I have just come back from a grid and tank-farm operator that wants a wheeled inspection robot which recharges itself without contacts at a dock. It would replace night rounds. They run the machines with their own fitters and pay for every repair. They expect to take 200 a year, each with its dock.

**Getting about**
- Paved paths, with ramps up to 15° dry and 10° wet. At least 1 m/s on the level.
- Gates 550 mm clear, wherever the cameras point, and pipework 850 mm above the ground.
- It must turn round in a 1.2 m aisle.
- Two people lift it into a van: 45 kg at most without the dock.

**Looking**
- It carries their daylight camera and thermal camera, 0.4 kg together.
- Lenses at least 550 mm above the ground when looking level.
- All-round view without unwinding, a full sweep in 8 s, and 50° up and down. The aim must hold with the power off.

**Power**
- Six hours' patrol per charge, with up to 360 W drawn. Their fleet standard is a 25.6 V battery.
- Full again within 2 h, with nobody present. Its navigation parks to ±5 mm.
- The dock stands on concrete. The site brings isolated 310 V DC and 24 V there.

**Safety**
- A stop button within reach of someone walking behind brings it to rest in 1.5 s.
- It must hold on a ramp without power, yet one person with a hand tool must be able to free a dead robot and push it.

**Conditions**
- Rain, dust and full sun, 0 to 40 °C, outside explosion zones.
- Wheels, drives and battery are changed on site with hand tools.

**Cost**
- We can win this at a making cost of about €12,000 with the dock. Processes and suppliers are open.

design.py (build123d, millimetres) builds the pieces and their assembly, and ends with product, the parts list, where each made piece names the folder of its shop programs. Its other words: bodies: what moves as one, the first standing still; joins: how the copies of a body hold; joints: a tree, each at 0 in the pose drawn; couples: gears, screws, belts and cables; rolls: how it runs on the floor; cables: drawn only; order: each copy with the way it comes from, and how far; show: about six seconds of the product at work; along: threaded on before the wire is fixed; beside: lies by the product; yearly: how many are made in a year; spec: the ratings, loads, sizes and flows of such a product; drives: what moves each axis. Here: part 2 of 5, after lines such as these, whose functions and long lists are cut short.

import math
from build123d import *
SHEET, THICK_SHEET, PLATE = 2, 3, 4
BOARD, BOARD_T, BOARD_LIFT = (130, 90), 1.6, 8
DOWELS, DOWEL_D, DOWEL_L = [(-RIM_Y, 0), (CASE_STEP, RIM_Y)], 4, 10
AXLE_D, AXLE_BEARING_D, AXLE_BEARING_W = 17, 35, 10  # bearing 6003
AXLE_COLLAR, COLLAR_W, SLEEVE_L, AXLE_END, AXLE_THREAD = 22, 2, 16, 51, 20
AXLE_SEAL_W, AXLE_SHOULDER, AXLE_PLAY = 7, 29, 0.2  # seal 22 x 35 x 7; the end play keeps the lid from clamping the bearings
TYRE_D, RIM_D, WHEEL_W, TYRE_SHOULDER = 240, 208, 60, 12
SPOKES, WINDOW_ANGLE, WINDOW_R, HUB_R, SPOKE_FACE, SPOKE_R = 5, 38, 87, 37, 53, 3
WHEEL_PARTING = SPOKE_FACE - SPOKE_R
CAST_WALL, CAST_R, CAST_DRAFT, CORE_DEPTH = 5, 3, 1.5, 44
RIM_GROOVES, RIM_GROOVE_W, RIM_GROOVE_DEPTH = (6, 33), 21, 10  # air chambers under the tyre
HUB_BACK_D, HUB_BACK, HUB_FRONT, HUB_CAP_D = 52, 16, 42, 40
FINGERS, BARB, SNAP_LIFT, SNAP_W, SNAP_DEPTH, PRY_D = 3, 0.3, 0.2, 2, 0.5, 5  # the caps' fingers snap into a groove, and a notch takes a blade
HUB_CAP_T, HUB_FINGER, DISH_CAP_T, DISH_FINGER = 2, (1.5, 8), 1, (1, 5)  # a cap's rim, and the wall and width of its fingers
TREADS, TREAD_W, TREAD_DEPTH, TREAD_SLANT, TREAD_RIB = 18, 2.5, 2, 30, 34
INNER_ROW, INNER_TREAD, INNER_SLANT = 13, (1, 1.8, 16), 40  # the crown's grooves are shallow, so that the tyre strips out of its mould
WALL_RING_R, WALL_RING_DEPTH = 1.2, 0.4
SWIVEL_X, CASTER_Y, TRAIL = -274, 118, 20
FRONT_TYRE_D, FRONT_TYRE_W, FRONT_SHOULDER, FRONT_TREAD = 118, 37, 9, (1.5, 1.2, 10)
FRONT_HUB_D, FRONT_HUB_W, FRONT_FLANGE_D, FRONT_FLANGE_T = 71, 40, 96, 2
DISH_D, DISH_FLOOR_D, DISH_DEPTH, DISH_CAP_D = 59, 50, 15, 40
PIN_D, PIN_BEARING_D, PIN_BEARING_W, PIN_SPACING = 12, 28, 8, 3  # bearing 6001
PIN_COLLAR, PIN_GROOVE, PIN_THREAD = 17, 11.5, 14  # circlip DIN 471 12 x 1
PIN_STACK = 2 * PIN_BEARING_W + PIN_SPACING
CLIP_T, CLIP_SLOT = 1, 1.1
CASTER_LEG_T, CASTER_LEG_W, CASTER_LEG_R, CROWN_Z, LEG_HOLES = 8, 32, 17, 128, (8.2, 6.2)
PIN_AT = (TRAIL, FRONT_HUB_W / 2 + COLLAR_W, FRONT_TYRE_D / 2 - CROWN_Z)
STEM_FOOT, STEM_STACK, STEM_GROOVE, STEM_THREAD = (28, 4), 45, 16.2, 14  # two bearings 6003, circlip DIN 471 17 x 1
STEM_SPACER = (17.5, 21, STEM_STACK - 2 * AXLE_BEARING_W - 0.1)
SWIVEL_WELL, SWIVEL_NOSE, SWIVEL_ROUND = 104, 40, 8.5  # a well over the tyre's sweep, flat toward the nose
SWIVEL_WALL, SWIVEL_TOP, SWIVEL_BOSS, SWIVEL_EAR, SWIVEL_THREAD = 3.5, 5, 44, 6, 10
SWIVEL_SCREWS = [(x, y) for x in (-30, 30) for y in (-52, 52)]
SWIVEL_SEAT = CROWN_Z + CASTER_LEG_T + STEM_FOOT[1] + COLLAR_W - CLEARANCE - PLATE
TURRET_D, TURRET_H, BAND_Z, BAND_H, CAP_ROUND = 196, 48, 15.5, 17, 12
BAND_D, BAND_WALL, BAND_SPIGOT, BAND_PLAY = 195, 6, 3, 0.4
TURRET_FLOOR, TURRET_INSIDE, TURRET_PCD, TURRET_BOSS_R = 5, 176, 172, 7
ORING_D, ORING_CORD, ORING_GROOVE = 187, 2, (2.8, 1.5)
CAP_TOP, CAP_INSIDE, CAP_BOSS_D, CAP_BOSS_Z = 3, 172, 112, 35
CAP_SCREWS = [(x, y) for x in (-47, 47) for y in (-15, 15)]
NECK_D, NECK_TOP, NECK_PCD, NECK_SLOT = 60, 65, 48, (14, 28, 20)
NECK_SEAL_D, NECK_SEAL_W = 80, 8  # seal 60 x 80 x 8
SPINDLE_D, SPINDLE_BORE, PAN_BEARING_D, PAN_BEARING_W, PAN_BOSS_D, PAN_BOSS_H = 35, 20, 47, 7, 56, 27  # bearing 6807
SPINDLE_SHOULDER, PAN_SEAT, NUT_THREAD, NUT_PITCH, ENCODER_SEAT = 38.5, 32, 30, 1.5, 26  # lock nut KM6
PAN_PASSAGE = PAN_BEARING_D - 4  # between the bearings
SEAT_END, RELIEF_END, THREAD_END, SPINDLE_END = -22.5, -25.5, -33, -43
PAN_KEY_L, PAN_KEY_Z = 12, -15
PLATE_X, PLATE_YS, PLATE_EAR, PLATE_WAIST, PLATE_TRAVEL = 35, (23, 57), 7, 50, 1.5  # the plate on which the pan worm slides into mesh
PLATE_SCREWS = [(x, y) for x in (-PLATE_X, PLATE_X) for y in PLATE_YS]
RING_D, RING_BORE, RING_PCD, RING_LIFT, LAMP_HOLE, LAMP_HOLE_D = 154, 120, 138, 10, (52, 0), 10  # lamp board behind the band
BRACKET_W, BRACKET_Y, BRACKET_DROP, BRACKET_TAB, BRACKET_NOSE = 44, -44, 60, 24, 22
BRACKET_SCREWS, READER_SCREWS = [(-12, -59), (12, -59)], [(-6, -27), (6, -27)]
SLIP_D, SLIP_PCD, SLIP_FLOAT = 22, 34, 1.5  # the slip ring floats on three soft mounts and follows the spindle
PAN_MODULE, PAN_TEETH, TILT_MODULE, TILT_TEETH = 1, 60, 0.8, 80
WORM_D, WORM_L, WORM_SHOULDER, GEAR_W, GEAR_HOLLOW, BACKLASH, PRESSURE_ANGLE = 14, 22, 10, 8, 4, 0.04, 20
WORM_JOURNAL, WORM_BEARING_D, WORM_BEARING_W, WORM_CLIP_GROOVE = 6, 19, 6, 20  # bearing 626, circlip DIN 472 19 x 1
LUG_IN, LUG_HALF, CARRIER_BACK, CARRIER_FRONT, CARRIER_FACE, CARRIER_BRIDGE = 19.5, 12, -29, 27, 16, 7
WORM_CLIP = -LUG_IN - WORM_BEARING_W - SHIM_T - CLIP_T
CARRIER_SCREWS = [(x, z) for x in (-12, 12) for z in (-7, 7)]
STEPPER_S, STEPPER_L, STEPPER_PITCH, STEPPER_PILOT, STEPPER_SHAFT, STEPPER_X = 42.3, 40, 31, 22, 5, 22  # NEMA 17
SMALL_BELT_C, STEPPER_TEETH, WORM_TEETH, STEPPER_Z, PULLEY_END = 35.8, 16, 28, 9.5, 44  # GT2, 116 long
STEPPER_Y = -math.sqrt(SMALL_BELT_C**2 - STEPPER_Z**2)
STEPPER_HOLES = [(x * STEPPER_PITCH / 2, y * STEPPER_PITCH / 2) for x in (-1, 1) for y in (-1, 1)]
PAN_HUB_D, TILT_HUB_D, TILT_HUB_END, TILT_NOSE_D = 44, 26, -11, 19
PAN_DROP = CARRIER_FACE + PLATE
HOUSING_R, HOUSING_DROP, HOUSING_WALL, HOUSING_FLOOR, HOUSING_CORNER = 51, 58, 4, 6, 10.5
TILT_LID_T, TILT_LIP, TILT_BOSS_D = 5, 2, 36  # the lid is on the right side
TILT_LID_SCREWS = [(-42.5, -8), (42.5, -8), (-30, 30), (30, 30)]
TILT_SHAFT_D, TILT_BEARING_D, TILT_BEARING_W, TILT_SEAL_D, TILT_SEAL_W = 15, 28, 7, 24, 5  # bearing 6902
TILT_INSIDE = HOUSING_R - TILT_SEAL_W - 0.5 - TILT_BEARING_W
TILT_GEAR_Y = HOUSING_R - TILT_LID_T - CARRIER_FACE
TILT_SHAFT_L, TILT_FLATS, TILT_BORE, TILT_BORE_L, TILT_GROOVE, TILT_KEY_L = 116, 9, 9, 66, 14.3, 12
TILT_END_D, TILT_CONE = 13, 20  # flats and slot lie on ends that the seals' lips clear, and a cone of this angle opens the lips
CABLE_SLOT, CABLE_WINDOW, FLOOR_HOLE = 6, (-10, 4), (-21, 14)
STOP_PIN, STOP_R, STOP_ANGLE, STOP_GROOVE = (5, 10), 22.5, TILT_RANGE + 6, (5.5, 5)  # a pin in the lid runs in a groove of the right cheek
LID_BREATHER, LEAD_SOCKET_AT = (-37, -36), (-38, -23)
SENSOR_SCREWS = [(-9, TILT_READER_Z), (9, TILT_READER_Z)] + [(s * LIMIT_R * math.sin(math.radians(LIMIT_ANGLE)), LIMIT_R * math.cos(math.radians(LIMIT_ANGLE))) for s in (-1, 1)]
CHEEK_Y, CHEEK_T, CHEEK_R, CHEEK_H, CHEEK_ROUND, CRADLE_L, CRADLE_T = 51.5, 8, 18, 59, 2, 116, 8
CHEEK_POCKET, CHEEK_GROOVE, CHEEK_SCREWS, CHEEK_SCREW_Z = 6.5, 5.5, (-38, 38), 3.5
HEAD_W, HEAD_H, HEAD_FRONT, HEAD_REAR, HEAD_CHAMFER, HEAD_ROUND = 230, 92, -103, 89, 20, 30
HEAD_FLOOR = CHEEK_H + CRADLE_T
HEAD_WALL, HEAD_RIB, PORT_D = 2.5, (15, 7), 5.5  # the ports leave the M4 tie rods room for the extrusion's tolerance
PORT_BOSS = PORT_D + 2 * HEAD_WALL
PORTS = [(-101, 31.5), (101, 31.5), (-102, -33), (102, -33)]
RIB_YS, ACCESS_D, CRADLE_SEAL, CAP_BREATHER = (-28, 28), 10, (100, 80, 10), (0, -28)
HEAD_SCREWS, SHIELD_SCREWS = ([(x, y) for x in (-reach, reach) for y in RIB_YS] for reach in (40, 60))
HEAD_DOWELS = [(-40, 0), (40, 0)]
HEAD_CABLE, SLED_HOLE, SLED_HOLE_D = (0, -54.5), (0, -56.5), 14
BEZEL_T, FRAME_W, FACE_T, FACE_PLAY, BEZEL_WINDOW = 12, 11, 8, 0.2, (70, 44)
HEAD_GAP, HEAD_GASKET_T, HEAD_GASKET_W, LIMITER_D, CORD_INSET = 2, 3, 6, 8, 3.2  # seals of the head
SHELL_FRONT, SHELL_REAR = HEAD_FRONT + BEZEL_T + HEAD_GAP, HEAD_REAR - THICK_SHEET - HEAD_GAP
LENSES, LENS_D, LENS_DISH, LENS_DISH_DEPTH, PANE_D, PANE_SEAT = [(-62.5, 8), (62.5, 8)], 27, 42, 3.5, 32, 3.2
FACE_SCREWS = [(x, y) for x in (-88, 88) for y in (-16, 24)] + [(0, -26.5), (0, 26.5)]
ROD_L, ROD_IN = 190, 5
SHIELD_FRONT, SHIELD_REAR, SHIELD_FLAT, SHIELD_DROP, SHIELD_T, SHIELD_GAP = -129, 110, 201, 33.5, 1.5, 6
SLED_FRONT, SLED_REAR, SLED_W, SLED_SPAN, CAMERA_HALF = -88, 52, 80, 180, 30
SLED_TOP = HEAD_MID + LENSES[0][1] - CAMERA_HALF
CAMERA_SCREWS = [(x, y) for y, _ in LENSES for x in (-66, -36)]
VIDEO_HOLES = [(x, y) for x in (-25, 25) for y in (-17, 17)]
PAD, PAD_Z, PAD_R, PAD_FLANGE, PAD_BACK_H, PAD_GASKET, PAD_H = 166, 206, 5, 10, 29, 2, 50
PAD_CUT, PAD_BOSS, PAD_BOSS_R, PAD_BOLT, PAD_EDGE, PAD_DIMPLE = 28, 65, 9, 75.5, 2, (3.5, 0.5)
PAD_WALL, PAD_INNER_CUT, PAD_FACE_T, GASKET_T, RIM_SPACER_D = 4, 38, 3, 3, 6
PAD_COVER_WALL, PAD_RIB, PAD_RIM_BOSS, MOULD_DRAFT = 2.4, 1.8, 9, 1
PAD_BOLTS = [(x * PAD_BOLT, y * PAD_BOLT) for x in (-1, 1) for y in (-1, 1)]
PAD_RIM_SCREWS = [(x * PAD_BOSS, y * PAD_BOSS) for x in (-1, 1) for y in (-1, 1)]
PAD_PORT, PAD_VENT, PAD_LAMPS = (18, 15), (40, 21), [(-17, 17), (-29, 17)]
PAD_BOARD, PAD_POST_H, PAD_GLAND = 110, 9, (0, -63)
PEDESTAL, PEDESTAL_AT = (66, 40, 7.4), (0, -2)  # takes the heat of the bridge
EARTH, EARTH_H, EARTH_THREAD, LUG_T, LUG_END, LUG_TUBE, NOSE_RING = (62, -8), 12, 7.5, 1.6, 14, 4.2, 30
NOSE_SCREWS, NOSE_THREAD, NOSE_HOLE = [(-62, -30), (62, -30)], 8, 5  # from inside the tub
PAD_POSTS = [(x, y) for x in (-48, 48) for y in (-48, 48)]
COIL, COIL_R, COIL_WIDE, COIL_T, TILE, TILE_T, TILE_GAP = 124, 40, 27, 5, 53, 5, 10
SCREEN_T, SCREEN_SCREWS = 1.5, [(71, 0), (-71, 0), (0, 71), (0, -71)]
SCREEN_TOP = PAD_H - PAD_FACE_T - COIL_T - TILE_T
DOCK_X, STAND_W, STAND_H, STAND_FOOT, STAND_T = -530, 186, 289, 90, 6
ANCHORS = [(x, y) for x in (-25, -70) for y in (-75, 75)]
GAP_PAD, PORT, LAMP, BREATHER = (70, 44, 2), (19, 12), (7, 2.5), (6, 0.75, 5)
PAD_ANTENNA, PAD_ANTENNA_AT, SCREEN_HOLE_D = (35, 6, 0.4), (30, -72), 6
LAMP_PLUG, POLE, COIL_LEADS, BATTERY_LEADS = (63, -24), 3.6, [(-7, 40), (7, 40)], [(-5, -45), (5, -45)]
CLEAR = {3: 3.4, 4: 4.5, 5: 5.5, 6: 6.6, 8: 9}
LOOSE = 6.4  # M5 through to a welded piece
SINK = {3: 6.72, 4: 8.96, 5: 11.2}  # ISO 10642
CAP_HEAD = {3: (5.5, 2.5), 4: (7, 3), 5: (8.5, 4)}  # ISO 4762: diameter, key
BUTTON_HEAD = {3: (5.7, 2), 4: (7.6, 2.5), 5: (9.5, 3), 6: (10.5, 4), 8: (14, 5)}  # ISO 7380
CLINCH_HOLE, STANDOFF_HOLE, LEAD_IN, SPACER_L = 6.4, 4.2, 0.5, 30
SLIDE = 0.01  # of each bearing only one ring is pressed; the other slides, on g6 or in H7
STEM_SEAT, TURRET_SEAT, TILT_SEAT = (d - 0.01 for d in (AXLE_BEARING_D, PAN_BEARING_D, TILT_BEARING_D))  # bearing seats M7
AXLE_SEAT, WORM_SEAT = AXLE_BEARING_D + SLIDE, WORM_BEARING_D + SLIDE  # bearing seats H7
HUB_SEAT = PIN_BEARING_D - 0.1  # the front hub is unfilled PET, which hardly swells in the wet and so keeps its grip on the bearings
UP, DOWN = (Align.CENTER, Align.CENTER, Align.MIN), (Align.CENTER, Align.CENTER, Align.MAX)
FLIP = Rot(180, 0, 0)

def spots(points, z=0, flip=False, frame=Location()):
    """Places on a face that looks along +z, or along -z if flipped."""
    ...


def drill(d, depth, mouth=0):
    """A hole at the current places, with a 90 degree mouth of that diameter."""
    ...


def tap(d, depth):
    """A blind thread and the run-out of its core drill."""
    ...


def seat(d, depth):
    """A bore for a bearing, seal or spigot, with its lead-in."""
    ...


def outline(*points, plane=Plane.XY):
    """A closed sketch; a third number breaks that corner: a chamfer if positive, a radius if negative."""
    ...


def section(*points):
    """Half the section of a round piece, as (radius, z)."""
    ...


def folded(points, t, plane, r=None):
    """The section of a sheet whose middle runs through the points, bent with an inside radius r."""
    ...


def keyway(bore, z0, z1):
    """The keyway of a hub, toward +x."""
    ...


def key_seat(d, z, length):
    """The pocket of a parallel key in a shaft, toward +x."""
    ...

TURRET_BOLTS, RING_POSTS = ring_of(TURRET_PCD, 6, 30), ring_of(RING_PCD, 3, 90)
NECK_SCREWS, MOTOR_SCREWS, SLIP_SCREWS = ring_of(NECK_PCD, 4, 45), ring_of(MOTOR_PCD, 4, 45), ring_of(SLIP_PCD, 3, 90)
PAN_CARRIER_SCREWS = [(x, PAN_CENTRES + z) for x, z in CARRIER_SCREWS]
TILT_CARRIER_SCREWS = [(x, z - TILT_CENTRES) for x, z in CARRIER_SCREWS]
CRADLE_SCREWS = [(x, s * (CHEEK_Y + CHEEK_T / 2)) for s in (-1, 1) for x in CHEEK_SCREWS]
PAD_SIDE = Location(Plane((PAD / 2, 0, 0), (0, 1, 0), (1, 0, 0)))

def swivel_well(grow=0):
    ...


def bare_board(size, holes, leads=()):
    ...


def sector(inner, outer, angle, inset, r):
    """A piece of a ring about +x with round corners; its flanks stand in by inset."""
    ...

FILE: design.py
def wheel_casting(stock=0):
    """The wheel as it leaves the sand, with stock on the rim and the back. The spokes are cored from behind"""
    slope = math.tan(math.radians(CAST_DRAFT))
    r, back = RIM_D / 2 + stock, -stock
    draft = slope * bool(stock)
    waist = r + draft * (WHEEL_PARTING - back)
    with BuildPart() as casting:
        revolve(section((0, back), (r, back), (waist, WHEEL_PARTING), (WINDOW_R + CAST_WALL, WHEEL_PARTING), (WINDOW_R + CAST_WALL, SPOKE_FACE), (0, SPOKE_FACE)), Axis.Z)
        low, pitch = -3, 360 / SPOKES
        window = [Pos(0, 0, z) * sector(HUB_R, WINDOW_R, WINDOW_ANGLE, slope * (z - SPOKE_FACE), CAST_R) for z in (low, SPOKE_FACE)]
        core = [Pos(0, 0, z) * sector(HUB_R - CAST_WALL, WINDOW_R + CAST_WALL + 2, pitch - WINDOW_ANGLE, CAST_WALL + slope * (SPOKE_FACE - CORE_DEPTH / 2 + 0.8 * z), CAST_R) for z in (low, CORE_DEPTH)]
        with BuildPart(mode=Mode.PRIVATE) as hollow:
            loft(core, ruled=True)
            fillet(hollow.edges().group_by(Axis.Z)[-1], CAST_R - 0.5)
        for k in range(SPOKES):
            loft([Rot(0, 0, (k + 0.5) * pitch) * s for s in window], ruled=True, mode=Mode.SUBTRACT)
            add(Rot(0, 0, k * pitch) * hollow.part, mode=Mode.SUBTRACT)
        fillet([edge for mouth in casting.faces().sort_by(Axis.Z)[-1].inner_wires() for edge in mouth.edges()], SPOKE_R)
        revolve(section((WINDOW_R + 0.5, WHEEL_PARTING), (waist, WHEEL_PARTING), (waist - draft * (WHEEL_W - WHEEL_PARTING), WHEEL_W), (WINDOW_R + 2, WHEEL_W, -1.5)), Axis.Z)  # the rim's lip
        if stock:  # the hub's recess is cast in
            revolve(section((0, back), (HUB_BACK_D / 2 - stock, back), (HUB_BACK_D / 2 - stock - 1, HUB_BACK - stock, -CAST_R), (0, HUB_BACK - stock)), Axis.Z, mode=Mode.SUBTRACT)
    return casting.part


def snap_groove(d, floor):
    with Locations((0, 0, floor + SNAP_LIFT)):
        Cylinder(d / 2 + SNAP_DEPTH, SNAP_W, align=UP, mode=Mode.SUBTRACT)


def make_wheel():
    with BuildPart() as wheel:
        add(wheel_casting())
        r = RIM_D / 2
        for z in RIM_GROOVES:
            revolve(section((r - RIM_GROOVE_DEPTH, z), (r, z), (r, z + RIM_GROOVE_W), (r - RIM_GROOVE_DEPTH, z + RIM_GROOVE_W)), Axis.Z, mode=Mode.SUBTRACT)
        with Locations(FLIP):
            drill(HUB_BACK_D, HUB_BACK)
        with Locations(Pos(0, 0, HUB_BACK) * FLIP):
            seat(AXLE_D, WHEEL_W)  # 17 H7
        with Locations((0, 0, SPOKE_FACE)):
            drill(HUB_CAP_D, SPOKE_FACE - HUB_FRONT)
        snap_groove(HUB_CAP_D, HUB_FRONT)
        keyway(AXLE_D, 0, WHEEL_W)
    return wheel.part


def treaded(d, bore, width, shoulder, groove_w, groove_depth, rib, crown=False):
    """A tyre from z = 0 up, with slanted grooves over both shoulders and a fine ring on each wall. A crown has two more rows, between them and slanted the other way."""

    def profile(inset):
        return section((bore / 2 + 0.05, inset), (d / 2 - inset, inset, inset - shoulder), (d / 2 - inset, width - inset, inset - shoulder), (bore / 2 + 0.05, width - inset))

    with BuildPart() as tread:
        with BuildSketch():
            with PolarLocations(d / 2 - shoulder / 3, TREADS):
                Rectangle(4 / 3 * shoulder, groove_w, rotation=-TREAD_SLANT)
        extrude(amount=width)
        with Locations((0, 0, width / 2)):
            Box(2 * d, 2 * d, rib, mode=Mode.SUBTRACT)
        for side in (-1, 1) * crown:
            with PolarLocations(d / 2, TREADS, 180 / TREADS), Locations((0, 0, width / 2 + side * INNER_ROW)):
                Box(2 * INNER_TREAD[0], *INNER_TREAD[1:], rotation=(side * INNER_SLANT, 0, 0))
        revolve(profile(groove_depth), Axis.Z, mode=Mode.SUBTRACT)
    with BuildPart() as tyre:
        revolve(profile(0), Axis.Z)
        add(tread.part, mode=Mode.SUBTRACT)
        with Locations((0, 0, WALL_RING_DEPTH - WALL_RING_R), (0, 0, width + WALL_RING_R - WALL_RING_DEPTH)):
            Torus(d / 2 - shoulder - WALL_RING_R, WALL_RING_R, mode=Mode.SUBTRACT)
    return tyre.part


def make_tyre():
    return treaded(TYRE_D, RIM_D, WHEEL_W, TYRE_SHOULDER, TREAD_W, TREAD_DEPTH, TREAD_RIB, crown=True)


def cap(d, height, crown, t, finger):
    """A disc on three barbed fingers, which a hand presses home with 40 to 80 N."""
    r, crest, back, (wall, wide) = d / 2 - 0.05, d / 2 + BARB, SNAP_LIFT + SNAP_W - height, finger
    barb = [(r - 0.3, -height), (crest, back - 0.8), (crest, back - 0.4), (r, back)]
    with BuildPart() as part:
        revolve(section((r - wall, -height), *barb, (r, 0), *([(r - 4, 0), (r - 4 - 3 * crown, crown)] if crown else []), (0, crown), (0, -t), (r - wall, -t)), Axis.Z)
        with BuildSketch(Plane.XY.offset(-t)):
            Circle(d)
            with PolarLocations(r, FINGERS, 180):
                Rectangle(4 * wall, wide, mode=Mode.SUBTRACT)
        extrude(amount=-height, mode=Mode.SUBTRACT)
        with Locations((d / 2 + SNAP_DEPTH, 0)):
            drill(PRY_D, t)
    return part.part


def make_hub_cap():
    return cap(HUB_CAP_D, SPOKE_FACE - HUB_FRONT, 0, HUB_CAP_T, HUB_FINGER)


# ================================================================ Caster
def make_swivel_block():
    """A cup over the floor's well, with the bearings in a boss on top."""
    top = SWIVEL_SEAT + STEM_STACK
    with BuildSketch() as plan:
        add(swivel_well(SWIVEL_WALL))
        with Locations(*SWIVEL_SCREWS):
            Circle(SWIVEL_EAR)
        fillet([v for v in plan.vertices() if abs(math.hypot(v.X, v.Y) - SWIVEL_WELL / 2 - SWIVEL_WALL) < 0.01 and abs(v.Y) > SWIVEL_NOSE], SWIVEL_ROUND)
    with BuildPart() as block:
        extrude(plan.sketch, amount=SWIVEL_SEAT + SWIVEL_TOP, dir=(0, 0, 1))
        Cylinder(SWIVEL_BOSS / 2, top, align=UP)
        extrude(swivel_well(), amount=SWIVEL_SEAT, dir=(0, 0, 1), mode=Mode.SUBTRACT)
        with Locations(Pos(0, 0, SWIVEL_SEAT) * FLIP, Pos(0, 0, top)):
            seat(STEM_SEAT, AXLE_BEARING_W)
            drill(AXLE_SHOULDER, STEM_STACK)
        with Locations(*spots(SWIVEL_SCREWS, flip=True)):
            tap(5, SWIVEL_THREAD)
    return block.part


def make_swivel_stem():
    r, c, g, foot, low = (AXLE_D - SLIDE) / 2, AXLE_COLLAR / 2, STEM_GROOVE / 2, STEM_FOOT[0] / 2, -COLLAR_W - STEM_FOOT[1]
    groove = [(r, STEM_STACK), (g, STEM_STACK), (g, STEM_STACK + CLIP_SLOT), (r, STEM_STACK + CLIP_SLOT)]
    with BuildPart() as stem:
        revolve(section((0, low), (foot, low), (foot, -COLLAR_W), (c, -COLLAR_W), (c, 0), (r, 0), *groove, (r, STEM_STACK + 3, LEAD_IN), (0, STEM_STACK + 3)), Axis.Z)
        with Locations(Pos(0, 0, low) * FLIP):
            tap(8, STEM_THREAD)
    return stem.part


def make_stem_spacer():
    """Between the inner rings, and a little shorter than their gap, so that it never loads the balls."""
    bore, r = STEM_SPACER[0] / 2, STEM_SPACER[1] / 2
    with BuildPart() as spacer:
        revolve(section((bore, 0), (r, 0), (r, STEM_SPACER[2], 0.3), (bore, STEM_SPACER[2], LEAD_IN)), Axis.Z)
    return spacer.part


def make_caster_pin():
    """The stub axle of the wheel."""
    r, g, end = (PIN_D - SLIDE) / 2, PIN_GROOVE / 2, PIN_STACK + 2.6
    with BuildPart() as pin:
        revolve(section((0, -COLLAR_W), (PIN_COLLAR / 2, -COLLAR_W), (PIN_COLLAR / 2, 0), (r, 0), (r, PIN_STACK), (g, PIN_STACK), (g, PIN_STACK + CLIP_SLOT), (r, PIN_STACK + CLIP_SLOT), (r, end, LEAD_IN), (0, end)), Axis.Z)
        with Locations(Pos(0, 0, -COLLAR_W) * FLIP):
            tap(6, PIN_THREAD)
    return pin.part


def make_caster_leg_left():
    t, half, (_, y, drop) = CASTER_LEG_T, CASTER_LEG_W / 2, PIN_AT
    knee = -4 * t
    with BuildPart() as leg:
        extrude(folded([(0, t / 2), (y + t / 2, t / 2), (y + t / 2, knee)], t, Plane.YZ), amount=half, both=True)
        Cylinder(half, t, align=UP)
        with BuildSketch(Plane.XZ.offset(-y)):
            with BuildLine():
                boss = CenterArc((TRAIL, drop), CASTER_LEG_R, 0, 360, mode=Mode.PRIVATE)
                ends = [PointArcTangentLine((s * half, knee), boss, side) @ 1 for s, side in ((-1, Side.RIGHT), (1, Side.LEFT))]
                ThreePointArc(ends[0], (TRAIL, drop - CASTER_LEG_R), ends[1])
                Line((-half, knee), (half, knee))
            make_face()
        extrude(amount=t, dir=(0, 1, 0))
        with Locations((0, 0, t)):
            drill(LEG_HOLES[0], t)
        with Locations(Pos(PIN_AT) * Rot(90, 0, 0)):
            drill(LEG_HOLES[1], t)
    return leg.part


def make_caster_leg_right():
    with BuildPart() as leg:
        add(make_caster_leg_left())
        mirror(about=Plane.XZ, mode=Mode.REPLACE)
    return leg.part


def make_front_hub():
    h, r, b, shoulder = FRONT_HUB_W / 2, FRONT_HUB_D / 2, HUB_SEAT / 2, PIN_BEARING_D / 2 - 2
    floor, flange, first, second = h - DISH_DEPTH, FRONT_FLANGE_T - h, PIN_BEARING_W - h, PIN_STACK - h
    with BuildPart() as hub:
        revolve(section((b, -h, LEAD_IN), (FRONT_FLANGE_D / 2, -h), (FRONT_FLANGE_D / 2, flange), (r, flange), (r, h, -1), (DISH_D / 2, h, -2), (DISH_FLOOR_D / 2, floor, -3), (DISH_CAP_D / 2, floor), (DISH_CAP_D / 2, second),
                        (b, second, LEAD_IN), (b, first + PIN_SPACING), (shoulder, first + PIN_SPACING), (shoulder, first), (b, first)), Axis.Z)
        snap_groove(DISH_CAP_D, second)
    return hub.part


def make_front_tyre():
    return treaded(FRONT_TYRE_D, FRONT_HUB_D, FRONT_TYRE_W, FRONT_SHOULDER, *FRONT_TREAD)


def make_front_cap():
    return cap(DISH_CAP_D, FRONT_HUB_W - DISH_DEPTH - PIN_STACK, 2, DISH_CAP_T, DISH_FINGER)


# ================================================================ Turret and pan
def band_seat(z, way):
    """Corners of the spigot and the O-ring groove on which the band sits, from the inside out."""
    spigot, middle = BAND_D / 2 - BAND_WALL - BAND_PLAY / 2, (ORING_D + ORING_CORD) / 2
    a, b, floor = middle - ORING_GROOVE[0] / 2, middle + ORING_GROOVE[0] / 2, z - way * ORING_GROOVE[1]
    return [(spigot, z + way * BAND_SPIGOT, LEAD_IN), (spigot, z), (a, z), (a, floor), (b, floor), (b, z), (TURRET_D / 2, z)]


def make_turret_base():
    rim, b = BAND_Z + BAND_SPIGOT, PAN_BOSS_D / 2
    with BuildPart() as base:
        revolve(section((0, 0), (0, PAN_BOSS_H), (b, PAN_BOSS_H), (b, rim), *band_seat(BAND_Z, 1), (TURRET_D / 2, 0)), Axis.Z)
        with BuildSketch(Plane.XY.offset(TURRET_FLOOR)) as room:
            Circle(TURRET_INSIDE / 2)
            with Locations(*TURRET_BOLTS):
                Circle(TURRET_BOSS_R, mode=Mode.SUBTRACT)
            fillet([v for v in room.vertices() if abs(v.Y) > 1], 8.5)
            Circle(b, mode=Mode.SUBTRACT)
        extrude(amount=PAN_BOSS_H, mode=Mode.SUBTRACT)
        with BuildSketch():  # its O-ring seals the roof
            Circle((ORING_D + ORING_CORD + ORING_GROOVE[0]) / 2)
            Circle((ORING_D + ORING_CORD - ORING_GROOVE[0]) / 2, mode=Mode.SUBTRACT)
        extrude(amount=ORING_GROOVE[1], mode=Mode.SUBTRACT)
        with Locations(FLIP, Pos(0, 0, PAN_BOSS_H)):
            seat(TURRET_SEAT, PAN_BEARING_W)
            drill(PAN_PASSAGE, PAN_BOSS_H)
        with Locations(*spots(TURRET_BOLTS, flip=True)):
            tap(6, 13)
        for d, points in ((CLEAR[4], CAP_SCREWS), (4, BRACKET_SCREWS + PLATE_SCREWS), (3, RING_POSTS), (LAMP_HOLE_D, [LAMP_HOLE])):
            with Locations(*spots(points, flip=True)):
                drill(d, TURRET_FLOOR)
    return base.part


def make_band():
    with BuildPart() as band:
        with BuildSketch():
            Circle(BAND_D / 2)
            Circle(BAND_D / 2 - BAND_WALL, mode=Mode.SUBTRACT)
        extrude(amount=BAND_H)
    return band.part


def make_turret_cap():
    rim, ceiling = BAND_Z + BAND_H, TURRET_H - CAP_TOP
    with BuildPart() as lid:
        revolve(section((NECK_D / 2 + 0.5, TURRET_H), (NECK_D / 2 + 0.5, ceiling), (NECK_SEAL_D / 2, ceiling), (NECK_SEAL_D / 2, CAP_BOSS_Z, LEAD_IN), (CAP_BOSS_D / 2, CAP_BOSS_Z), (CAP_BOSS_D / 2, ceiling),
                        (CAP_INSIDE / 2, ceiling), (CAP_INSIDE / 2, rim - BAND_SPIGOT), *band_seat(rim, -1), (TURRET_D / 2, TURRET_H, -CAP_ROUND)), Axis.Z)
        with Locations(*spots(CAP_SCREWS, CAP_BOSS_Z, True)):
            tap(4, 7)
    return lid.part


def make_lamp_board():
    with BuildPart() as board:
        with BuildSketch():
            Circle(RING_D / 2)
            Circle(RING_BORE / 2, mode=Mode.SUBTRACT)
            with Locations(*RING_POSTS):
                Circle(1.6, mode=Mode.SUBTRACT)
        extrude(amount=BOARD_T)
    return board.part


def make_spindle():
    bore, journal, gear, thread, tail = SPINDLE_BORE / 2, (SPINDLE_D - SLIDE) / 2, PAN_SEAT / 2 - 0.01, NUT_THREAD / 2, ENCODER_SEAT / 2
    relief = thread - 1.1
    with BuildPart() as spindle:
        revolve(section((bore, SPINDLE_END, LEAD_IN), (tail, SPINDLE_END, LEAD_IN), (tail, THREAD_END), (thread, THREAD_END, 1), (thread, RELIEF_END), (relief, RELIEF_END), (relief, SEAT_END), (gear, SEAT_END, LEAD_IN), (gear, 0.5), (journal, 0.5, LEAD_IN),
                        (journal, PAN_BOSS_H), (SPINDLE_SHOULDER / 2, PAN_BOSS_H), (SPINDLE_SHOULDER / 2, CAP_BOSS_Z), (NECK_D / 2 - 0.02, CAP_BOSS_Z, 1), (NECK_D / 2 - 0.02, NECK_TOP, LEAD_IN), (bore, NECK_TOP)), Axis.Z)
        wide, reach, deep = NECK_SLOT
        with BuildSketch(Plane.XY.offset(NECK_TOP)):  # leads the cables forward, past the tilt motor
            SlotCenterPoint(((wide / 2 - reach) / 2, 0), (0, 0), wide)
        extrude(amount=-deep, mode=Mode.SUBTRACT)
        with Locations(*spots(NECK_SCREWS, NECK_TOP)):
            drill(CLEAR[4], NECK_TOP - CAP_BOSS_Z)
        key_seat(PAN_SEAT, PAN_KEY_Z, PAN_KEY_L)
    return spindle.part


def make_pan_spacer():
    """As long as the housing between the outer rings, so that the lock nut's 40 N m pass the balls by; its belt centres it."""
    bore, end, belt, length = SPINDLE_D / 2 + 0.02, SPINDLE_SHOULDER / 2, PAN_PASSAGE / 2 - 0.25, PAN_BOSS_H - 2 * PAN_BEARING_W
    with BuildPart() as spacer:
        revolve(section((bore, 0), (end, 0), (end, length / 2 - 1), (belt, length / 2 - 1), (belt, length / 2 + 1), (end, length / 2 + 1), (end, length), (bore, length, 0.3)), Axis.Z)
    return spacer.part


def make_carrier_plate():
    """Its top lies on z = 0. The slots set the backlash from below, with the gear in place."""
    outer, inner, near, far, r = PLATE_X + PLATE_EAR, PLATE_X - PLATE_EAR, PLATE_YS[0] - PLATE_EAR, PLATE_YS[1] + PLATE_EAR, 1 - PLATE_EAR
    ear = [(outer, near, r), (outer, far, r), (inner, far, r), (inner, PLATE_WAIST, -3)]
    with BuildPart() as plate:
        with BuildSketch():
            add(outline(*ear, *[(-x, y, size) for x, y, size in ear[::-1]]))
            Circle(PAN_HUB_D / 2 + 2, mode=Mode.SUBTRACT)
            with Locations(*PLATE_SCREWS):
                SlotCenterToCenter(PLATE_TRAVEL, CLEAR[4], rotation=90, mode=Mode.SUBTRACT)
        extrude(amount=-PLATE)
        with Locations(*spots(PAN_CARRIER_SCREWS)):
            drill(CLEAR[4], PLATE, SINK[4])
    return plate.part


def make_ring_bracket():
    m = SHEET / 2
    with BuildPart() as bracket:
        extrude(folded([(BRACKET_Y - BRACKET_TAB, -m), (BRACKET_Y, -m), (BRACKET_Y, m - BRACKET_DROP), (BRACKET_NOSE, m - BRACKET_DROP)], SHEET, Plane.YZ), amount=BRACKET_W / 2, both=True)
        with Locations(*spots(BRACKET_SCREWS)):
            drill(CLEAR[4], SHEET)
        with Locations(*spots(READER_SCREWS + SLIP_SCREWS, -BRACKET_DROP, True)):
            drill(CLEAR[3], SHEET)
        with Locations(Pos(0, 0, -BRACKET_DROP) * FLIP):
            drill(SLIP_D + 2 * SLIP_FLOAT, SHEET)
    return bracket.part


# ================================================================ Worm drives
def make_worm_carrier():
    half = STEPPER_S / 2 - 0.15
    with BuildPart() as carrier:
        with Locations((CARRIER_BACK, -LUG_HALF, 0)):
            Box(CARRIER_FRONT - CARRIER_BACK, LUG_HALF + CARRIER_FACE, 2 * LUG_HALF, align=(Align.MIN, Align.MIN, Align.CENTER))
        with BuildSketch():
            with Locations((0, CARRIER_FACE - CARRIER_BRIDGE)):
                RectangleRounded(2 * LUG_IN, 4 * LUG_HALF, 3.5, align=(Align.CENTER, Align.MAX))
        extrude(amount=LUG_HALF, both=True, mode=Mode.SUBTRACT)
        with BuildSketch(Plane.YZ.offset(STEPPER_X)):  # the motor's flange; its slots tension the belt
            add(outline((STEPPER_Y - half, -LUG_HALF, -3), (0, -LUG_HALF), (0, LUG_HALF), (-LUG_HALF, LUG_HALF, -3.5), (-LUG_HALF, STEPPER_Z + half, -3), (STEPPER_Y - half, STEPPER_Z + half, -3)))
            with Locations((STEPPER_Y - 0.3, STEPPER_Z)):
                SlotCenterToCenter(1.4, STEPPER_PILOT + 0.4, mode=Mode.SUBTRACT)
                with Locations(*STEPPER_HOLES):
                    SlotCenterToCenter(1.4, CLEAR[3], mode=Mode.SUBTRACT)
        extrude(amount=CARRIER_FRONT - STEPPER_X, dir=(1, 0, 0))
        with Locations(Pos(CARRIER_BACK, 0, 0) * Rot(0, -90, 0)):
            seat(WORM_SEAT, LUG_IN + WORM_BEARING_W - CARRIER_BACK)
            drill(WORM_BEARING_D - 4, CARRIER_FRONT - CARRIER_BACK)
        with Locations(Pos(WORM_CLIP, 0, 0) * Rot(0, -90, 0)):  # the circlip bears on the groove's outer flank
            drill(WORM_CLIP_GROOVE, CLIP_SLOT)
        with Locations(*[Pos(x, CARRIER_FACE, z) * Rot(-90, 0, 0) for x, z in CARRIER_SCREWS]):
            drill(4, CARRIER_BRIDGE)
    return carrier.part


def worm_gap(module):
    """Half the width of the thread's groove at the root, and the root's radius."""
    return math.pi * module / 4 - 1.25 * module * math.tan(math.radians(PRESSURE_ANGLE)), WORM_D / 2 - 1.25 * module


def worm_blank(module):
    tip, s, j, p, end = WORM_D / 2 + module, WORM_SHOULDER / 2, WORM_JOURNAL / 2, STEPPER_SHAFT / 2, LUG_IN + WORM_BEARING_W
    with BuildPart() as blank:
        revolve(section((0, -end), (j, -end, 0.3), (j, -LUG_IN), (s, -LUG_IN), (s, -WORM_L / 2, -0.5), (tip, -WORM_L / 2, module), (tip, WORM_L / 2, module),
                        (s, WORM_L / 2, -0.5), (s, LUG_IN), (j, LUG_IN), (j, end + 0.5), (p, end + 1), (p, PULLEY_END, 0.3), (0, PULLEY_END)), Axis.Z)
    return blank.part

def worm(module):
    """One start, right-handed."""
    # Its flanks are polished after hardening
    lead, tip, (half, root) = math.pi * module, WORM_D / 2 + module, worm_gap(module)
    mouth = half + (tip + 0.1 - root) * math.tan(math.radians(PRESSURE_ANGLE))
    with BuildPart() as turn:
        sweep(section((root, -half), (tip + 0.1, -mouth), (tip + 0.1, mouth), (root, half)), Edge.make_helix(lead, lead, root), is_frenet=True)
    with BuildPart() as part:
        add(worm_blank(module))
        turns = math.ceil(WORM_L / 2 / lead + 0.5)
        for k in range(-turns, turns):
            add(Pos(0, 0, k * lead) * turn.part, mode=Mode.SUBTRACT)
    return part.part


def make_pan_worm():
    return worm(PAN_MODULE)


def make_tilt_worm():
    return worm(TILT_MODULE)


def gear_flank(module, teeth, z, side):
    """Radius and angle of three points on a flank at that height. The worm's section there is a rack, which rolls on the pitch circle."""
    pitch, slope = module * teeth / 2, math.tan(math.radians(PRESSURE_ANGLE))

    def contact(depth):
        across = WORM_D / 2 + depth
        r = math.hypot(across, z)
        along = module / 2 * math.atan2(z, across) + side * ((math.pi * module / 2 - BACKLASH) / 2 + (r - WORM_D / 2) * slope)
        reach = -depth / (side * slope * across / r - module / 2 * z / r**2)
        return math.hypot(pitch - depth, reach), math.atan2(reach, pitch - depth) - (reach - along) / pitch

    def at_radius(r, outer=-3, inner=2):
        middle = (outer + inner) / 2
        return contact(middle) if inner - outer < 1e-7 else at_radius(r, middle, inner) if contact(middle)[0] > r else at_radius(r, outer, middle)

    return [at_radius(pitch + h * module) for h in (-1.25, 0, 1)]


def gear_section(module, teeth, z):
    flanks, edges = [gear_flank(module, teeth, z, side) for side in (-1, 1)], []
    for k in range(teeth):
        rise, fall, ahead = ([(r * math.cos(a + 2 * math.pi * n / teeth), r * math.sin(a + 2 * math.pi * n / teeth), z) for r, a in flanks[side]] for side, n in ((0, k), (1, k), (0, k + 1)))
        edges += [Edge.make_three_point_arc(*rise), Edge.make_line(rise[2], fall[2]), Edge.make_three_point_arc(*fall[::-1]), Edge.make_line(fall[0], ahead[0])]
    return Face(Wire(edges))


def gear_rim(module, teeth):
    """The flanks are hollow in the middle of the face and meet the worm along lines: 310 MPa on one tooth at 5 N m, 390 at 8."""
    with BuildPart() as rim:
        middle = [gear_section(module, teeth, k * GEAR_HOLLOW / 2) for k in (-1, 0, 1)]
        loft(middle)
        for k in (-1, 1):  # toward the faces they run on at the worm's lead angle
            rest = k * (GEAR_W - GEAR_HOLLOW) / 2
            loft([middle[k + 1], Pos(0, 0, rest) * Rot(0, 0, math.degrees(2 * rest / WORM_D / teeth)) * middle[k + 1]], ruled=True)
    return rim.part


def make_pan_gear():
    with BuildPart() as gear:
        add(gear_rim(PAN_MODULE, PAN_TEETH))
        Cylinder(PAN_HUB_D / 2, PAN_DROP - 6, align=UP)
        Cylinder(SPINDLE_SHOULDER / 2, PAN_DROP, align=UP)
        with Locations((0, 0, PAN_DROP), Pos(0, 0, -GEAR_W / 2) * FLIP):
            drill(PAN_SEAT, PAN_DROP, PAN_SEAT + 0.6)
        keyway(PAN_SEAT, -GEAR_W, PAN_DROP)
    return gear.part


def make_tilt_gear():
    top = TILT_INSIDE - TILT_GEAR_Y
    with BuildPart() as gear:
        add(gear_rim(TILT_MODULE, TILT_TEETH))
        with Locations((0, 0, TILT_HUB_END)):
            Cylinder(TILT_HUB_D / 2, top - 2 - TILT_HUB_END, align=UP)
            Cylinder(TILT_NOSE_D / 2, top - TILT_HUB_END, align=UP)
        with Locations((0, 0, top), Pos(0, 0, TILT_HUB_END) * FLIP):
            drill(TILT_SHAFT_D, top - TILT_HUB_END, TILT_SHAFT_D + 0.6)
        keyway(TILT_SHAFT_D, TILT_HUB_END, top)
    return gear.part


# ================================================================ Tilt housing, cradle and head
def housing_outline(inset=0, floor=None, corner=0):
    r, low = HOUSING_R - inset, (inset if floor is None else floor) - HOUSING_DROP
    with BuildSketch() as sketch:
        Circle(r)
        split(bisect_by=Plane.ZX)
        add(outline((-r, low, *[-corner][:bool(corner)]), (r, low, *[-corner][:bool(corner)]), (r, 0), (-r, 0)))
    return sketch.sketch


def make_tilt_housing():
    with BuildSketch() as room:
        add(housing_outline(HOUSING_WALL, HOUSING_FLOOR))
        with Locations(*TILT_LID_SCREWS):
            Circle(5, mode=Mode.SUBTRACT)
        offset(amount=-HOUSING_CORNER)
        offset(amount=HOUSING_CORNER)
    with BuildPart() as housing:
        extrude(Plane.XZ * housing_outline(), amount=HOUSING_R, both=True)
        opening = Plane.XZ.offset(-HOUSING_R)
        extrude(opening * room.sketch, amount=HOUSING_R + TILT_INSIDE, dir=(0, -1, 0), mode=Mode.SUBTRACT)
        extrude(opening * housing_outline(TILT_LIP, corner=5.5), amount=TILT_LID_T, dir=(0, -1, 0), mode=Mode.SUBTRACT)
        with Locations(Pos(0, -TILT_INSIDE, 0) * Rot(-90, 0, 0)):
            seat(TILT_SEAT, TILT_BEARING_W)
        with Locations(Pos(0, -HOUSING_R, 0) * Rot(90, 0, 0)):
            seat(TILT_SEAL_D, HOUSING_R - TILT_INSIDE)
        with Locations(*[Pos(x, HOUSING_R - TILT_LID_T, z) * Rot(-90, 0, 0) for x, z in TILT_LID_SCREWS]):
            tap(3, 9)
        for d, depth, points in ((NECK_D, 1, [(0, 0)]), (4, HOUSING_FLOOR, NECK_SCREWS), (FLOOR_HOLE[1], HOUSING_FLOOR, [(FLOOR_HOLE[0], 0)])):
            with Locations(*spots(points, -HOUSING_DROP, True)):
                drill(d, depth)
    return housing.part


def make_tilt_lid():
    """Its outer face lies on z = 0; it carries the worm drive and the sensors."""
    with BuildPart() as lid:
        extrude(housing_outline(TILT_LIP + 0.03, corner=5.5), amount=TILT_LID_T, dir=(0, 0, 1))
        Cylinder(TILT_BOSS_D / 2, HOUSING_R - TILT_INSIDE, align=UP)
        with Locations((0, 0, HOUSING_R - TILT_INSIDE)):
            seat(TILT_SEAT, TILT_BEARING_W)
        with Locations(FLIP):
            seat(TILT_SEAL_D, HOUSING_R - TILT_INSIDE)
        with Locations(*spots(TILT_LID_SCREWS + SENSOR_SCREWS, flip=True)):
            drill(CLEAR[3], TILT_LID_T, SINK[3])
        with Locations(*spots(TILT_CARRIER_SCREWS, flip=True)):
            drill(5, TILT_LID_T)  # the play sets the backlash
        for d, point in ((STOP_PIN[0], (0, STOP_R)), (BREATHER[0], LID_BREATHER)):
            with Locations(*spots([point], flip=True)):
                drill(d, TILT_LID_T)
    return lid.part


TILT_CLIPS = (-TILT_INSIDE, TILT_GEAR_Y + TILT_HUB_END - CLIP_SLOT)
TILT_TRACK = CHEEK_Y - (TILT_SHAFT_D - TILT_END_D) / 2 / math.tan(math.radians(TILT_CONE))


def make_tilt_shaft():
    r, e, g, end = (TILT_SHAFT_D - SLIDE) / 2, (TILT_END_D - SLIDE) / 2, TILT_GROOVE / 2, TILT_SHAFT_L / 2
    grooves = [p for z in TILT_CLIPS for p in ((r, z), (g, z), (g, z + CLIP_SLOT), (r, z + CLIP_SLOT))]
    with BuildPart() as shaft:
        revolve(section((0, -end), (e, -end, LEAD_IN), (e, -CHEEK_Y), (r, -TILT_TRACK), *grooves, (r, TILT_TRACK), (e, CHEEK_Y), (e, end, LEAD_IN), (0, end)), Axis.Z)
        with Locations(Pos(0, 0, -end) * FLIP):
            drill(TILT_BORE, TILT_BORE_L)
        with Locations(*[(0, a * (TILT_FLATS - 0.04 + r) / 2, CHEEK_Y + r) for a in (-1, 1)]):  # the solid right end drives the head
            Box(2 * r, r, 2 * r, mode=Mode.SUBTRACT)
        with BuildSketch(Plane.XZ):  # the cable enters at the middle and leaves into the left cheek
            SlotCenterPoint((0, sum(CABLE_WINDOW) / 2), (0, CABLE_WINDOW[1] - CABLE_SLOT / 2), CABLE_SLOT)
            SlotCenterPoint((0, -end), (0, -CHEEK_Y - CABLE_SLOT / 2), CABLE_SLOT)
        extrude(amount=r, mode=Mode.SUBTRACT)
        key_seat(TILT_SHAFT_D, TILT_GEAR_Y - 2, TILT_KEY_L)
    return shaft.part


def cheek_blank():
    """Its inner face lies on z = 0."""
    with BuildPart() as cheek:
        with BuildSketch():
            with BuildLine():
                tip = CenterArc((0, 0), CHEEK_R, 0, 360, mode=Mode.PRIVATE)
                ends = [PointArcTangentLine((s * CRADLE_L / 2, CHEEK_H), tip, side) @ 1 for s, side in ((-1, Side.RIGHT), (1, Side.LEFT))]
                ThreePointArc(ends[0], (0, -CHEEK_R), ends[1])
                Line((-CRADLE_L / 2, CHEEK_H), (CRADLE_L / 2, CHEEK_H))
            make_face()
        extrude(amount=CHEEK_T, dir=(0, 0, 1))
        fillet(cheek.edges().group_by(Axis.Z)[-1].sort_by(Axis.Y)[:-1], CHEEK_ROUND)
        with Locations(*[Pos(x, CHEEK_H, CHEEK_T / 2) * Rot(-90, 0, 0) for x in CHEEK_SCREWS]):
            tap(3, 9)
    return cheek.part


def make_cheek():
    with BuildPart() as cheek:
        add(cheek_blank())
        with BuildSketch():  # takes the shaft's flats
            RectangleRounded(TILT_END_D + 0.06, TILT_FLATS, 1.6)
        extrude(amount=CHEEK_POCKET, mode=Mode.SUBTRACT)
        with BuildSketch():  # its ends stop the tilt, 4 degrees past the switches
            SlotArc(Edge.make_circle(STOP_R, start_angle=90 - STOP_ANGLE, end_angle=90 + STOP_ANGLE), STOP_GROOVE[0])
        extrude(amount=STOP_GROOVE[1], dir=(0, 0, 1), mode=Mode.SUBTRACT)
        with Locations(Pos(0, -CHEEK_R, CHEEK_SCREW_Z) * Rot(90, 0, 0)):
            drill(4, CHEEK_R - TILT_FLATS / 2)
    return cheek.part


def make_cable_cheek():
    """The left one only rests on the shaft's hollow end."""
    with BuildPart() as cheek:
        add(cheek_blank())
        with Locations(FLIP):
            seat(TILT_END_D, CHEEK_POCKET)  # 13 H7
        Box(CABLE_SLOT, CHEEK_H, CHEEK_GROOVE, align=(Align.CENTER, Align.MIN, Align.MIN), mode=Mode.SUBTRACT)
    return cheek.part


def cradle_seal():
    with BuildSketch() as sketch:
        RectangleRounded(*CRADLE_SEAL)
    return sketch.sketch


def cord_groove(middle):
    return offset(middle, ORING_GROOVE[0] / 2) - offset(middle, -ORING_GROOVE[0] / 2)


def make_cradle_plate():
    groove = cord_groove(cradle_seal())  # round the screws and dowels that pass the head's floor
    with BuildPart() as plate:
        Box(CRADLE_L, 2 * (CHEEK_Y + CHEEK_T), CRADLE_T, align=DOWN)
        extrude(groove, amount=ORING_GROOVE[1], dir=(0, 0, -1), mode=Mode.SUBTRACT)
        with Locations(*spots(HEAD_DOWELS)):
            drill(DOWEL_D, DOWEL_L / 2)
        with Locations(*spots(CRADLE_SCREWS)):
            drill(CLEAR[3], CRADLE_T)
            drill(6, 3.5)
        with Locations(*spots(HEAD_SCREWS)):
            drill(5, CRADLE_T)
        with Locations(*spots([HEAD_CABLE])):
            drill(CABLE_SLOT, CRADLE_T)
    return plate.part


def head_outline(inset=0):
    x, y, slant, r = HEAD_W / 2 - inset, HEAD_H / 2 - inset, HEAD_CHAMFER - inset * (2 - math.sqrt(2)), inset - HEAD_ROUND
    small = -3 if inset < FRAME_W else -3.2
    return outline((-x, -y, r), (x, -y, r), (x, y - slant, small), (x - slant, y, small), (slant - x, y, small), (-x, y - slant, small))


def head_section():
    """The extruded section, with ports for the tie rods and ribs for the shield's screws."""
    with BuildSketch() as room:
        add(head_outline(HEAD_WALL))
        with Locations(*PORTS):
            Circle(PORT_BOSS / 2, mode=Mode.SUBTRACT)
        with Locations(*[(y, HEAD_H / 2) for y in RIB_YS]):
            RectangleRounded(HEAD_RIB[0], 2 * HEAD_RIB[1], 1.5, mode=Mode.SUBTRACT)
    with BuildSketch() as sketch:
        add(head_outline())
        add(room.sketch, mode=Mode.SUBTRACT)
        with Locations(*PORTS):
            Circle(PORT_D / 2, mode=Mode.SUBTRACT)
    return sketch.sketch


def make_head_shell():
    with BuildPart() as shell:
        extrude(Plane.YZ.offset(SHELL_FRONT) * head_section(), amount=SHELL_REAR - SHELL_FRONT, dir=(1, 0, 0))
        for d, points in ((6, SHIELD_SCREWS), (ACCESS_D, HEAD_SCREWS)):  # M6; M10 x 1 for the plugs, under which the head's screws and their driver go in
            with Locations(*spots(points, HEAD_H / 2)):
                drill(d, HEAD_RIB[1])
        for d, points in ((CLEAR[5], HEAD_SCREWS), (DOWEL_D + 0.1, HEAD_DOWELS), (CABLE_SLOT, [HEAD_CABLE])):
            with Locations(*spots(points, -HEAD_H / 2, True)):
                drill(d, HEAD_WALL)
    return shell.part


def make_head_gasket():
    with BuildPart() as gasket:  # spacers on the tie rods let it be squeezed by a third
        with BuildSketch():
            add(head_outline())
            add(head_outline(HEAD_GASKET_W), mode=Mode.SUBTRACT)
            with Locations(*PORTS):
                Circle(LIMITER_D / 2 + 3)
                Circle(LIMITER_D / 2 + 0.1, mode=Mode.SUBTRACT)
            add(head_outline(), mode=Mode.INTERSECT)
        extrude(amount=HEAD_GASKET_T)
    return gasket.part


def make_bezel():
    with BuildPart() as bezel:
        extrude(head_outline(), amount=BEZEL_T, dir=(0, 0, -1))
        extrude(head_outline(FRAME_W), amount=FACE_T, dir=(0, 0, -1), mode=Mode.SUBTRACT)
        with BuildSketch():
            RectangleRounded(*BEZEL_WINDOW, 8)
        extrude(amount=-BEZEL_T, mode=Mode.SUBTRACT)
        for d, points in ((LENS_D, LENSES), (CLEAR[3], FACE_SCREWS)):
            with Locations(*spots(points)):
                drill(d, BEZEL_T)
        with Locations(*spots(PORTS, -BEZEL_T, True)):
            tap(4, 7)
    return bezel.part


def make_face_plate():
    groove = cord_groove(head_outline(FRAME_W + CORD_INSET))
    with BuildPart() as plate:
        extrude(head_outline(FRAME_W + FACE_PLAY), amount=FACE_T, dir=(0, 0, -1))
        extrude(Pos(0, 0, -FACE_T) * groove, amount=ORING_GROOVE[1], dir=(0, 0, 1), mode=Mode.SUBTRACT)
        with Locations(*spots(LENSES)):
            drill(LENS_DISH - 2 * LENS_DISH_DEPTH, LENS_DISH_DEPTH, LENS_DISH)
            drill(LENS_D, FACE_T)
        with Locations(*spots(LENSES, -FACE_T, True)):
            drill(PANE_D + 0.4, PANE_SEAT)
        with Locations(*spots(FACE_SCREWS, -FACE_T, True)):
            tap(3, 5)
    return plate.part


def make_rear_cap():
    with BuildPart() as lid:
        extrude(head_outline(), amount=THICK_SHEET, dir=(0, 0, 1))
        with Locations(*spots(PORTS, THICK_SHEET)):
            drill(CLEAR[4], THICK_SHEET)
        with Locations(*spots([CAP_BREATHER], THICK_SHEET)):
            drill(BREATHER[0], THICK_SHEET)
    return lid.part


def make_camera_sled():
    m = SHEET / 2
    y, top = SLED_W / 2 - m, SLED_TOP - HEAD_FLOOR - HEAD_WALL - m
    with BuildPart() as sled:
        extrude(folded([(-SLED_SPAN / 2, top), (-y, top), (-y, m), (y, m), (y, top), (SLED_SPAN / 2, top)], SHEET, Plane.YZ.offset(SLED_FRONT)), amount=SLED_REAR - SLED_FRONT, dir=(1, 0, 0))
        for d, z, points in ((CLEAR[5], SHEET, HEAD_SCREWS), (DOWEL_D + 0.2, SHEET, HEAD_DOWELS), (STANDOFF_HOLE, SHEET, VIDEO_HOLES), (CLEAR[3], top + m, CAMERA_SCREWS), (SLED_HOLE_D, top + m, [SLED_HOLE])):
            with Locations(*spots(points, z)):
                drill(d, SHEET)
    return sled.part


def make_sun_shield():
    y, m = SHIELD_FLAT / 2 - 0.3, SHIELD_T / 2
    with BuildPart() as shield:
        extrude(folded([(-y - SHIELD_DROP, m - SHIELD_DROP), (-y, m), (y, m), (y + SHIELD_DROP, m - SHIELD_DROP)], SHIELD_T, Plane.YZ.offset(SHIELD_FRONT)), amount=SHIELD_REAR - SHIELD_FRONT, dir=(1, 0, 0))
        with Locations(*spots(SHIELD_SCREWS, SHIELD_T)):
            drill(CLEAR[6], SHIELD_T)
    return shield.part


# ================================================================ Charging pads and dock
def octagon(half, cut, r):
    a = half - cut
    return outline(*[(x, y, -r) for x, y in ((half, -a), (half, a), (a, half), (-a, half), (-half, a), (-half, -a), (-a, -half), (a, -half))])


def pad_outline():
    """A square whose corners are cut back round the rim screws, to clear the mounting screws."""
    with BuildSketch() as sketch:
        add(octagon(PAD / 2, PAD_CUT, 3))
        with Locations(*PAD_RIM_SCREWS):
            Circle(PAD_BOSS_R)
        fillet([v for v in sketch.vertices() if abs(math.hypot(abs(v.X) - PAD_BOSS, abs(v.Y) - PAD_BOSS) - PAD_BOSS_R) < 0.01 and abs(abs(v.X) + abs(v.Y) - PAD + PAD_CUT) < 0.01], 5.5)
    return sketch.sketch


def pad_room(inset=0):
    return octagon(PAD / 2 - PAD_WALL - inset, PAD_INNER_CUT - inset * (2 - math.sqrt(2)), 8.5)


def make_pad_back():
    with BuildPart() as back:
        with BuildSketch():
            RectangleRounded(PAD, PAD, PAD_R)
        extrude(amount=PAD_FLANGE)
        extrude(pad_outline(), amount=PAD_BACK_H, dir=(0, 0, 1))
        extrude(Pos(0, 0, PAD_WALL) * pad_room(), amount=PAD_BACK_H, dir=(0, 0, 1), mode=Mode.SUBTRACT)
        with BuildSketch(), Locations(PEDESTAL_AT):
            RectangleRounded(*PEDESTAL[:2], 3)
        extrude(amount=PEDESTAL[2])
        with Locations(*spots(PAD_POSTS)):
            Cylinder(4.5, PAD_POST_H, align=UP)
        with Locations(*spots(PAD_POSTS, PAD_POST_H)):
            tap(3, 5.5)
        with Locations(EARTH, *NOSE_SCREWS):
            Cylinder(4.5, EARTH_H, align=UP)
        with Locations((*EARTH, EARTH_H)):  # this post's top is left bare for the earth lead
            tap(4, EARTH_THREAD)
        with Locations(*spots(NOSE_SCREWS, flip=True)):
            tap(4, NOSE_THREAD)
        with BuildSketch(), Locations(PAD_GLAND):  # its O-ring seals the hole in the nose
            Circle((NOSE_RING + ORING_CORD + ORING_GROOVE[0]) / 2)
            Circle((NOSE_RING + ORING_CORD - ORING_GROOVE[0]) / 2, mode=Mode.SUBTRACT)
        extrude(amount=ORING_GROOVE[1], mode=Mode.SUBTRACT)
        for d, depth, points in ((LOOSE, PAD_FLANGE, PAD_BOLTS), (CLEAR[4], PAD_BACK_H, PAD_RIM_SCREWS), (8, 5, PAD_RIM_SCREWS), (16, PAD_WALL, [PAD_GLAND])):
            with Locations(*spots(points, flip=True)):
                drill(d, depth)
        for d, points in ((16, [PAD_PORT]), (4, [PAD_VENT]), (6, PAD_LAMPS)):  # M16 x 1.5, M4, M6 x 0.75
            with Locations(*spots(points, frame=PAD_SIDE)):
                drill(d, 2 * PAD_WALL)
    return back.part


def make_pad_gasket():
    with BuildPart() as gasket:  # soft enough for the cover's walls; four spacers, captive in its holes, let it be squeezed by a third
        with BuildSketch():
            add(pad_outline())
            add(pad_room(), mode=Mode.SUBTRACT)
            with Locations(*PAD_RIM_SCREWS):
                Circle(RIM_SPACER_D / 2 - 0.1, mode=Mode.SUBTRACT)
        extrude(amount=GASKET_T)
    return gasket.part


def make_pad_cover():
    rim, inside = PAD_BACK_H + PAD_GASKET, PAD_H - PAD_FACE_T
    with BuildSketch() as room:
        add(pad_outline())
        offset(amount=-PAD_COVER_WALL)
    with BuildPart() as cover:
        extrude(Pos(0, 0, rim) * pad_outline(), amount=PAD_H - rim, dir=(0, 0, 1), taper=MOULD_DRAFT)
        chamfer(cover.edges().group_by(Axis.Z)[-1], PAD_EDGE)
        with Locations((0, 0, PAD_H)):
            drill(PAD_DIMPLE[0] - 2 * PAD_DIMPLE[1], PAD_DIMPLE[1], PAD_DIMPLE[0])
        extrude(Pos(0, 0, rim) * room.sketch, amount=inside - rim, dir=(0, 0, 1), taper=MOULD_DRAFT, mode=Mode.SUBTRACT)
        for size, r in ((COIL + 1, COIL_R + 0.5), (COIL - 2 * COIL_WIDE - 1 - 2 * PAD_RIB, COIL_R - COIL_WIDE - 0.5 - PAD_RIB)):  # two ribs form the coil's groove
            for grow, draft, mode in ((PAD_RIB, MOULD_DRAFT, Mode.ADD), (0, -MOULD_DRAFT, Mode.SUBTRACT)):
                with BuildSketch(Plane(origin=(0, 0, inside), z_dir=(0, 0, -1))):
                    RectangleRounded(size + 2 * grow, size + 2 * grow, r + grow)
                extrude(amount=COIL_T, taper=draft, mode=mode)
        slope = math.tan(math.radians(0.6 * MOULD_DRAFT))
        for points, z, d, hole, length in ((SCREEN_SCREWS, SCREEN_TOP, 8, 4, 5), (PAD_RIM_SCREWS, rim, PAD_RIM_BOSS, 5, 8)):  # bosses; a hole has its size halfway along its insert
            taper, mouth = (inside - z) * slope, (hole + length * slope) / 2
            with Locations(*spots(points, z)):
                Cone(d / 2, d / 2 + taper, inside - z, align=UP)
                Cone(mouth, mouth - taper, inside - z, align=UP, mode=Mode.SUBTRACT)
    return cover.part


def make_pad_screen():
    with BuildPart() as screen:
        extrude(pad_room(1), amount=SCREEN_T, dir=(0, 0, -1))
        drill(20, SCREEN_T)  # for the coil's leads
        with Locations(PAD_ANTENNA_AT):
            drill(SCREEN_HOLE_D, SCREEN_T)  # for the antenna's lead
        with Locations(*spots(SCREEN_SCREWS)):
            drill(CLEAR[3], SCREEN_T)
    return screen.part


def make_receiver_board():
    return bare_board((PAD_BOARD, PAD_BOARD), PAD_POSTS, COIL_LEADS + BATTERY_LEADS)


def make_transmitter_board():
    return bare_board((PAD_BOARD, PAD_BOARD), PAD_POSTS, COIL_LEADS)


def make_stand_post():
    with BuildPart() as post:  # holds the transmitter at the receiver's height
        with Locations((0, STAND_T - PAD_Z, 0)):
            Box(STAND_W, STAND_H - STAND_T, STAND_T, align=(Align.CENTER, Align.MIN, Align.MAX))
        with Locations(*spots(PAD_BOLTS)):
            drill(5, STAND_T)
    return post.part


def make_stand_foot():
    with BuildPart() as foot:  # four M8 floor anchors of the site hold it down
        Box(STAND_FOOT, STAND_W, STAND_T, align=(Align.MAX, Align.CENTER, Align.MIN))
        with Locations(*spots(ANCHORS, STAND_T)):
            drill(CLEAR[8], STAND_T)
    return foot.part


# ================================================================ Standard parts
def socket(z, key, depth):
    with BuildSketch(Plane.XY.offset(z)) as hexagon:
        RegularPolygon(key / 2, 6, major_radius=False)
    extrude(hexagon.sketch, amount=-depth, mode=Mode.SUBTRACT)


def make_ring(bore, d, height):
    """Washers, spacers and the like."""
    with BuildPart() as ring:
        Cylinder(d / 2, height, align=UP)
        Cylinder(bore / 2, height, align=UP, mode=Mode.SUBTRACT)
    return ring.part


def make_cap_screw(d, length):
    head, key = CAP_HEAD[d]
    with BuildPart() as screw:
        revolve(section((0, -length), (d / 2, -length, 0.12 * d), (d / 2, 0), (head / 2, 0), (head / 2, d, 0.1 * d), (0, d)), Axis.Z)
        socket(d, key, 0.55 * d)
    return screw.part


def make_button_screw(d, length):
    (head, key), top = BUTTON_HEAD[d], 0.55 * d
    with BuildPart() as screw:
        with BuildSketch(Plane.XZ):
            with BuildLine():
                Polyline((0.36 * d, top), (0, top), (0, -length), (0.4 * d, -length), (d / 2, 0.1 * d - length), (d / 2, 0), (head / 2, 0), (head / 2, 0.15 * top))
                RadiusArc((head / 2, 0.15 * top), (0.36 * d, top), -0.6 * head)
            make_face()
        revolve(axis=Axis.Z)
        socket(top, key, 0.6 * top)
    return screw.part


def make_countersunk_screw(d, length):
    with BuildPart() as screw:
        revolve(section((0, -length), (d / 2, -length, 0.1 * d), (d / 2, (d - SINK[d]) / 2), (SINK[d] / 2, 0), (0, 0)), Axis.Z)
        socket(0, BUTTON_HEAD[d][1], 0.44 * d)
    return screw.part


def make_set_screw(d, length):
    with BuildPart() as screw:
        revolve(section((0, -length), (d / 2, -length, 0.12 * d), (d / 2, 0), (0, 0)), Axis.Z)
        socket(0, d / 2, 0.39 * length)
    return screw.part


def make_tie_rod():
    with BuildPart() as rod:
        Cylinder(2, ROD_L, align=DOWN)
    return rod.part
